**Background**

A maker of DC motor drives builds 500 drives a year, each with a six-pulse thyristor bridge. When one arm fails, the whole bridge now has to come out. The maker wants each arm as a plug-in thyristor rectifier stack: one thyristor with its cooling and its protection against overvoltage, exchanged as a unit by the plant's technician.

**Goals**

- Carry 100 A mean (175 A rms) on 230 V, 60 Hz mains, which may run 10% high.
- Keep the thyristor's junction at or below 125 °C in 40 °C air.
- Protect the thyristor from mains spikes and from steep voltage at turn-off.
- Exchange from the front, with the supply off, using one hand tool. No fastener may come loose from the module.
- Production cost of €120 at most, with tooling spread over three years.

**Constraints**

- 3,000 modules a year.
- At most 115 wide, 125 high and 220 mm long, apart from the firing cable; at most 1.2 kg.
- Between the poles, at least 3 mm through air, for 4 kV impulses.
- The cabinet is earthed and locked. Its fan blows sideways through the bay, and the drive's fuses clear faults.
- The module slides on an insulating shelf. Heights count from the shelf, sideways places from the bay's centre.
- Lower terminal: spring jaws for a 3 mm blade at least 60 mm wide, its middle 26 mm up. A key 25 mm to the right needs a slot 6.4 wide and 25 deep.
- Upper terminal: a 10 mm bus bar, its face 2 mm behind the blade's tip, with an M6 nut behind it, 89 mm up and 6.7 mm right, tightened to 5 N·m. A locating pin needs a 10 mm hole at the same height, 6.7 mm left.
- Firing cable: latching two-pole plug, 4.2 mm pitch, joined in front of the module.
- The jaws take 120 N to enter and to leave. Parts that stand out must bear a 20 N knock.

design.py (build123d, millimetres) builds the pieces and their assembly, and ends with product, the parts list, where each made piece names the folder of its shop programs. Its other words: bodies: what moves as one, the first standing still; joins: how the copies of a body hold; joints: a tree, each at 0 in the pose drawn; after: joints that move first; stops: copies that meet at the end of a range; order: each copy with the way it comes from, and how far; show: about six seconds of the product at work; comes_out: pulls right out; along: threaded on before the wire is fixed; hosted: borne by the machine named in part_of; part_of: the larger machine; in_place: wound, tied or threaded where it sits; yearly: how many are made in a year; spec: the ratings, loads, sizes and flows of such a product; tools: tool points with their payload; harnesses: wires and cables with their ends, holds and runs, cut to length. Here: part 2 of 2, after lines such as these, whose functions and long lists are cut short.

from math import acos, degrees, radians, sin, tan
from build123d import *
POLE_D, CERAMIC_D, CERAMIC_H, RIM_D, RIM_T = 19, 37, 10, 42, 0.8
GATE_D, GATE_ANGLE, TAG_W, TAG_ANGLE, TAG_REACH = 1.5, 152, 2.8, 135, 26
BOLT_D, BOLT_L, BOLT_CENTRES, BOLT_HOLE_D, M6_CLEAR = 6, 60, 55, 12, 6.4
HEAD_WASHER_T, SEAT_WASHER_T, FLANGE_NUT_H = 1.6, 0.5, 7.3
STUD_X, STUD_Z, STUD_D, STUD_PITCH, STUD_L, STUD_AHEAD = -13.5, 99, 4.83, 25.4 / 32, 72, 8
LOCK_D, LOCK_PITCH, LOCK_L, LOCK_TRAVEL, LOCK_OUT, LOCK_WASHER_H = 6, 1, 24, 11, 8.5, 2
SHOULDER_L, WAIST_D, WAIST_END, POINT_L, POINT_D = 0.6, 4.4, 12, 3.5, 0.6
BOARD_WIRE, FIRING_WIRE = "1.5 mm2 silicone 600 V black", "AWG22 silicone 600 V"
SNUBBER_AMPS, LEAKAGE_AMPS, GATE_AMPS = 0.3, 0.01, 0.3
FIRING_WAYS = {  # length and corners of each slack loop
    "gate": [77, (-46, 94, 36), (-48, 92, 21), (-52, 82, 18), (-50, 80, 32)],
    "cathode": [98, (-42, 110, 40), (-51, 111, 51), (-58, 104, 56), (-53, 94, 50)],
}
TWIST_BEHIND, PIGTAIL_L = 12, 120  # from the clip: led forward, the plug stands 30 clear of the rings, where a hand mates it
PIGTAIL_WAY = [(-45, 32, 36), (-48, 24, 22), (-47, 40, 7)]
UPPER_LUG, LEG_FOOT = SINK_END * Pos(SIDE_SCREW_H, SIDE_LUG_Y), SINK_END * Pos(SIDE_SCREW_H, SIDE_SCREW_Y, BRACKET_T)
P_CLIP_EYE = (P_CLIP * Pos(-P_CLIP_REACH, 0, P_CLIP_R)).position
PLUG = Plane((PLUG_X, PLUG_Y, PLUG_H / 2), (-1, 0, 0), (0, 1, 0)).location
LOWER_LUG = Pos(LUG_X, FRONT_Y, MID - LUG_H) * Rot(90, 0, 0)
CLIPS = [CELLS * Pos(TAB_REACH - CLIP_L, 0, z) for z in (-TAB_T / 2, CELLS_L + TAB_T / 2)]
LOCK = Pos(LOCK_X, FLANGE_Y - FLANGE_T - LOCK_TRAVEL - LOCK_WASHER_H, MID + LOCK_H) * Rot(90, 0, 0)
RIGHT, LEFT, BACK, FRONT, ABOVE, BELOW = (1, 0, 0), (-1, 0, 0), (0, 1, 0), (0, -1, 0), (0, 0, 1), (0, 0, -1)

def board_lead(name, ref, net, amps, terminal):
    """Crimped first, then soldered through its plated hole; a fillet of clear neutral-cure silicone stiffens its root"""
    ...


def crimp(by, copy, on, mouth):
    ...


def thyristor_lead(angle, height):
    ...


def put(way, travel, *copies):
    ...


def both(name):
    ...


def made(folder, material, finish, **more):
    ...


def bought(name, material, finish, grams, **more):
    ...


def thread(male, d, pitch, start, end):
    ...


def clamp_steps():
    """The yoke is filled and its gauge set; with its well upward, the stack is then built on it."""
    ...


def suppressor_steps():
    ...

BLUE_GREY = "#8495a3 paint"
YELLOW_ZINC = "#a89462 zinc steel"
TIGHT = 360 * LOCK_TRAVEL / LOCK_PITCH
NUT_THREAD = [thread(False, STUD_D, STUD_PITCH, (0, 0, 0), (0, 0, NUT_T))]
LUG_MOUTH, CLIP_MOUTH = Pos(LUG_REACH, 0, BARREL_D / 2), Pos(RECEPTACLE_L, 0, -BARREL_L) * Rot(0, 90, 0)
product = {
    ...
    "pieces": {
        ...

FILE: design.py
        "Plunger": made("plunger", "alloy steel 42CrMo4", "blackened steel"),
        "Centring bush": made("centring_bush", "filament-wound GRP", "#8f7f76 plastic"),
        "Insulating cup": made("insulating_cup", "BMC", "#4c6f88 plastic"),
        "Bolt sleeve": made("bolt_sleeve", "filament-wound GRP", "black plastic"),
        "Pull ring": made("pull_ring", "vulcanised fibre", "#434345 plastic"),
        "Barrier": made("barrier", "vulcanised fibre", "#9aa0a8 plastic"),
        "Bracket": made("bracket", "structural steel S355", YELLOW_ZINC),  # its cold-forming quality, S355MC
        "Snubber board": made("snubber_board", "FR4", "#77733a plastic"),
        "Cell spacer": made("cell_spacer", "aluminium 1050-H14", BLUE_GREY),
        "Terminal tab": made("terminal_tab", "brass C260", "tin"),
        "End disc": made("end_disc", "BMC", BLUE_GREY),
        "Stud tube": made("stud_tube", "filament-wound GRP", "black plastic"),
        "Captive screw": made("captive_screw", "alloy steel 42CrMo4", "zinc steel", threads=[
            thread(True, LOCK_D, LOCK_PITCH, (0, 0, -WAIST_END), (0, 0, POINT_L - LOCK_L))]),
        "Thyristor": bought("disc thyristor TO-200AB, 19 pole, 800 V 300 A, 4.4 kN, with soldered gate and cathode leads, AWG22 silicone, 250 long", "copper and ceramic", "white", 60),
        "Selenium cell": bought("selenium suppressor plate 26 x 26, 35 V rms", "aluminium", BLUE_GREY, 1.7),
        "Capacitor": bought("axial capacitor 0.25 uF 1000 V, sealed metal tube 21 x 56", "brass", "#b9ab6c paint", 35),
        "Resistor": bought("axial wirewound resistor 50 ohm 10 W, 10 x 54", "ceramic", "#3c6486 paint", 10),
        "Capacitor tie": bought("lacing cord 2 mm", "glass fibre and silicone", "black rubber", 0.3),
        "Receptacle": bought("angled quick-connect receptacle clip 4.8 x 0.8, 1.5 mm2", "brass, tinned", "tin", 0.7),
        "Ring terminal": bought("bare ring terminal DIN 46234 3-2.5, M3", "copper, tinned", "tin", 0.6),
        "Centring pin": bought("slotted spring pin ISO 8752 3.5 x 6", "spring steel", "blackened steel", 0.3, flexible=True),
        "Tie bolt": {"bought": "ISO4762 M6x60"},
        "Head washer": {"bought": "ISO7089 M6"},
        "Seat washer": bought("shim ring 15 x 21 x 0.5, steel, DIN 988", "steel strip, cold rolled", "steel", 0.7),
        "Disc spring": bought("disc spring EN 16983 A20, 20 x 10.2 x 1.1, drawn under 1470 N", "spring steel 51CrV4", "blackened steel", 2),
        "Gauge screw": {"bought": "ISO4026 M6x6"},
        "Flange nut": bought("all-metal self-locking flange nut M6, class 8, zinc plated, DIN 6927", "steel, class 8", "zinc steel", 4,
                             threads=[thread(False, BOLT_D, 1, (0, 0, 0), (0, 0, FLANGE_NUT_H))]),
        "Lead clip": bought("heat-stabilised nylon P-clip 3 mm, 10 wide, M4, 125 C", "PA66", "black plastic", 0.5),
        "Clip washer": {"bought": "ISO7089 M4"},
        "Clip screw": {"bought": "ISO7045 M4x10", "finish": YELLOW_ZINC},
        "Gate plug": bought("latching cable plug Mini-Fit Jr. 2-pole, 4.2 pitch, crimp sockets for AWG18 to 24, 600 V 9 A", "PA66 V0", "white plastic", 1),
        "Stud": bought("threaded stud 10-32 UNF x 72", "steel", "zinc steel", 8,
                       threads=[thread(True, STUD_D, STUD_PITCH, (0, 0, 0), (0, 0, STUD_L))]),
        "Stack nut": bought("hexagon nut 10-32 UNF", "steel", BLUE_GREY, 1.4, threads=NUT_THREAD),
        "Mounting nut": bought("hexagon nut 10-32 UNF, yellow zinc", "steel", YELLOW_ZINC, 1.4, threads=NUT_THREAD),
        "Plate washer": bought("large or penny washer ISO7093 M5, 15 x 1, zinc steel", "steel", BLUE_GREY, 1.2),
        "Conical washer": bought("conical spring washer DIN 6796 M5", "spring steel", BLUE_GREY, 0.7),
        "Push rivet": bought("barbed nylon push pin for a 3.8 hole, 12 long", "PA6", "#d6c69a plastic", 0.3, flexible=True),  # only its barbs flex
        "Spacer washer": bought("thick washer DIN 7349 M5, 5.3 x 15 x 2", "steel", "zinc steel", 2.4),
        "Ring screw": {"bought": "TAPPING 4.8x16", "finish": YELLOW_ZINC},
        "Lug screw": {"bought": "ISO7045 M3x8", "finish": YELLOW_ZINC},
        "Lug nut": {"bought": "ISO4032 M3", "finish": YELLOW_ZINC},
        "Lock washer": bought("spring lock washer M3, DIN 7980, square section, 3.1 x 5.6 x 1", "spring steel", YELLOW_ZINC, 0.1),
        "Board screw": {"bought": "ISO7045 M3x10", "finish": YELLOW_ZINC},
        "Bracket screw": {"bought": "ISO7045 M3x10", "finish": YELLOW_ZINC},
        "Terminal washer": bought("conical spring washer DIN 6796 M6", "spring steel", "bronze", 1.4),
    },
    "bodies": {"frame": ["Lower sink-1"], "screw": ["Captive screw-1", "Terminal washer-1"]},  # the washer hangs loose on the shank
    "joins": [
        ["Centring pin-1", "Upper sink-1", "press"], ["Push rivet-1", "Upper sink-1", "press"],
        ["Capacitor-1", "Snubber board-1", "solder"], ["Resistor-1", "Snubber board-1", "solder"],
        ["Capacitor tie-1", "Capacitor-1", "tie"],
        *[[f"Centring bush-{i + 1}", f"Bolt sleeve-{i // 2 + 1}", "glue"] for i in range(4)],  # epoxy
        ["Pivot pin-1", "Lower sink-1", "glue"], ["Gauge screw-1", "Plunger-1", "glue"],  # retaining compound
        *[[copy, "Stud-1", "glue"] for copy in (*both("Stack nut"), "Mounting nut-1")],  # thread-locking compound
        ["Receptacle-1", "Terminal tab-1", "clamp"], ["Receptacle-2", "Terminal tab-2", "clamp"],
    ],
    # The flange's thread only parks the screw, square for plugging in: after 3.5 turns its waist floats in the slot, and it goes on in the rack's nut
    "joints": [{"name": "lock", "type": "screw", "on": "frame", "moves": "screw", "at": LOCK.position, "axis": BACK,
                "pitch": LOCK_PITCH, "range": [-360 * LOCK_OUT / LOCK_PITCH, TIGHT], "hosted": True, "comes_out": True}],
    "stops": [{"joint": "lock", "at": TIGHT, "between": ["Terminal washer-1", "Upper sink-1"]}],  # a last third of a turn loads the washer
    "harnesses": [  # the main current takes no wire: blade, lower sink, disc, upper sink, flange
        board_lead("Anode lead", "J1", "ANODE", SNUBBER_AMPS, crimp("ring M3", "Ring terminal-2", "Lower sink-1", LOWER_LUG * LUG_MOUTH)),
        board_lead("Cathode lead", "J2", "CATHODE", SNUBBER_AMPS, crimp("ring M3", "Ring terminal-1", "Upper sink-1", UPPER_LUG * LUG_MOUTH)),
        board_lead("Rear tab lead", "J3", "ANODE", LEAKAGE_AMPS, crimp("flag 4.8", "Receptacle-2", "Terminal tab-2", CLIPS[1] * CLIP_MOUTH)),
        board_lead("Front tab lead", "J4", "CATHODE", LEAKAGE_AMPS, crimp("flag 4.8", "Receptacle-1", "Terminal tab-1", CLIPS[0] * CLIP_MOUTH)),
        {"name": "Gate leads", "after": "Thyristor-1",
         "ends": {"gate": thyristor_lead(GATE_ANGLE, 0), "cathode": thyristor_lead(TAG_ANGLE, (CERAMIC_H - RIM_T) / 2),
                  "plug": {"by": "Mini-Fit 2", "drawn": "Gate plug-1", "on": "Gate plug-1", "at": PLUG.position, "out": FRONT, "row": RIGHT,
                           "after": "Gate plug-1"}},
         "holds": {"twist": {"at": P_CLIP_EYE + (0, TWIST_BEHIND, 0), "along": FRONT},
                   "clip": {"by": "Lead clip-1", "at": P_CLIP_EYE, "along": FRONT, "after": "Clip screw-1"}},
         "runs": [*[{"via": [end, *way, "twist"], "dressed": True} for end, way in FIRING_WAYS.items()],
                  {"via": ["twist", TWIST_BEHIND, "clip", PIGTAIL_L, *PIGTAIL_WAY, "plug"], "cover": "twisted"}],
         "wires": [["GATE", "gate.1", "plug.1", f"{FIRING_WIRE} white", GATE_AMPS],
                   ["CATHODE", "cathode.1", "plug.2", f"{FIRING_WIRE} red", GATE_AMPS]]},
    ],
    "order": [
        *clamp_steps(),
        {"group": "suppressor", "steps": suppressor_steps()},
        {"group": "snubber", "steps": [{"put": ["Snubber board-1"]}, put(FRONT, 20, "Capacitor-1", "Resistor-1"),
                                       {"put": ["Capacitor tie-1"], "in_place": "tied"}]},
        # Receptacles and ring terminals come crimped to the board's leads, not singly
        {"group": "front", "steps": [{"put": ["Bracket-1"]}, put(BACK, 20, "@suppressor"), put(FRONT, 20, "Mounting nut-1"),
                                     put(FRONT, 30, "@snubber"), put(FRONT, 30, "Lock washer-3", "Lock washer-4"),
                                     put(FRONT, 30, *both("Board screw")), put(LEFT, 20, *both("Receptacle"))]},
        put(ABOVE, 70, "Barrier-1"), put(FRONT, 80, "@front"),
        *[put(LEFT, 20, copy) for copy in ("Lock washer-5", "Bracket screw-1", "Ring terminal-1", "Lock washer-1", "Lug screw-1", "Lug nut-1")],
        *[put(FRONT, 20, copy) for copy in ("Ring terminal-2", "Lock washer-2", "Lug screw-2")],
        *[put(LEFT, 20, copy) for copy in ("Gate plug-1", "Lead clip-1", "Clip washer-1", "Clip screw-1")],
        put(RIGHT, 20, "Pull ring-1"), put(RIGHT, 20, "Push rivet-1", "Ring screw-1"),
        *[put(LEFT, 20, copy) for copy in ("Spacer washer-1", "Pull ring-2")], put(LEFT, 20, "Ring screw-2", "Ring screw-3"),
        {"group": "lock screw", "steps": [{"put": ["Captive screw-1"]}, put(BACK, 30, "Terminal washer-1")]},
        put(FRONT, 20, "@lock screw"),
    ],
    "show": [{"move": {"lock": TIGHT}, "seconds": 3}, {"move": {"lock": 0}, "seconds": 3}],
    "spec": {
        "volts": 230, "amps": 100, "hz": 60, "ka": 4, "bil_kv": 4, "watts_lost": 140, "cooling": "AF", "ip": 0, "grams": 1070,
        "size": [198, 91, 112],
        "mates": [["Captive screw-1", "M6"], ["Upper sink-1", "bus flange 76 x 20"], ["Lower sink-1", "blade 60 x 3"], ["Gate plug-1", "2-pole plug, 4.2 pitch"]],
        "swap": {"pull": FRONT, "grip": "Pull ring-1", "release": "lock", "live": False, "tools": True},  # the gate plug is unlatched too, and both rings are pulled
        "loads": [*[{"on": copy, "newtons": 60, "way": FRONT} for copy in both("Pull ring")],  # drawn out of the jaws
                  {"on": "Capacitor-1", "newtons": 120, "way": BACK},  # pushed home
                  {"on": "Mounting nut-2", "newtons": 20, "way": BELOW}],  # a knock
    },
}
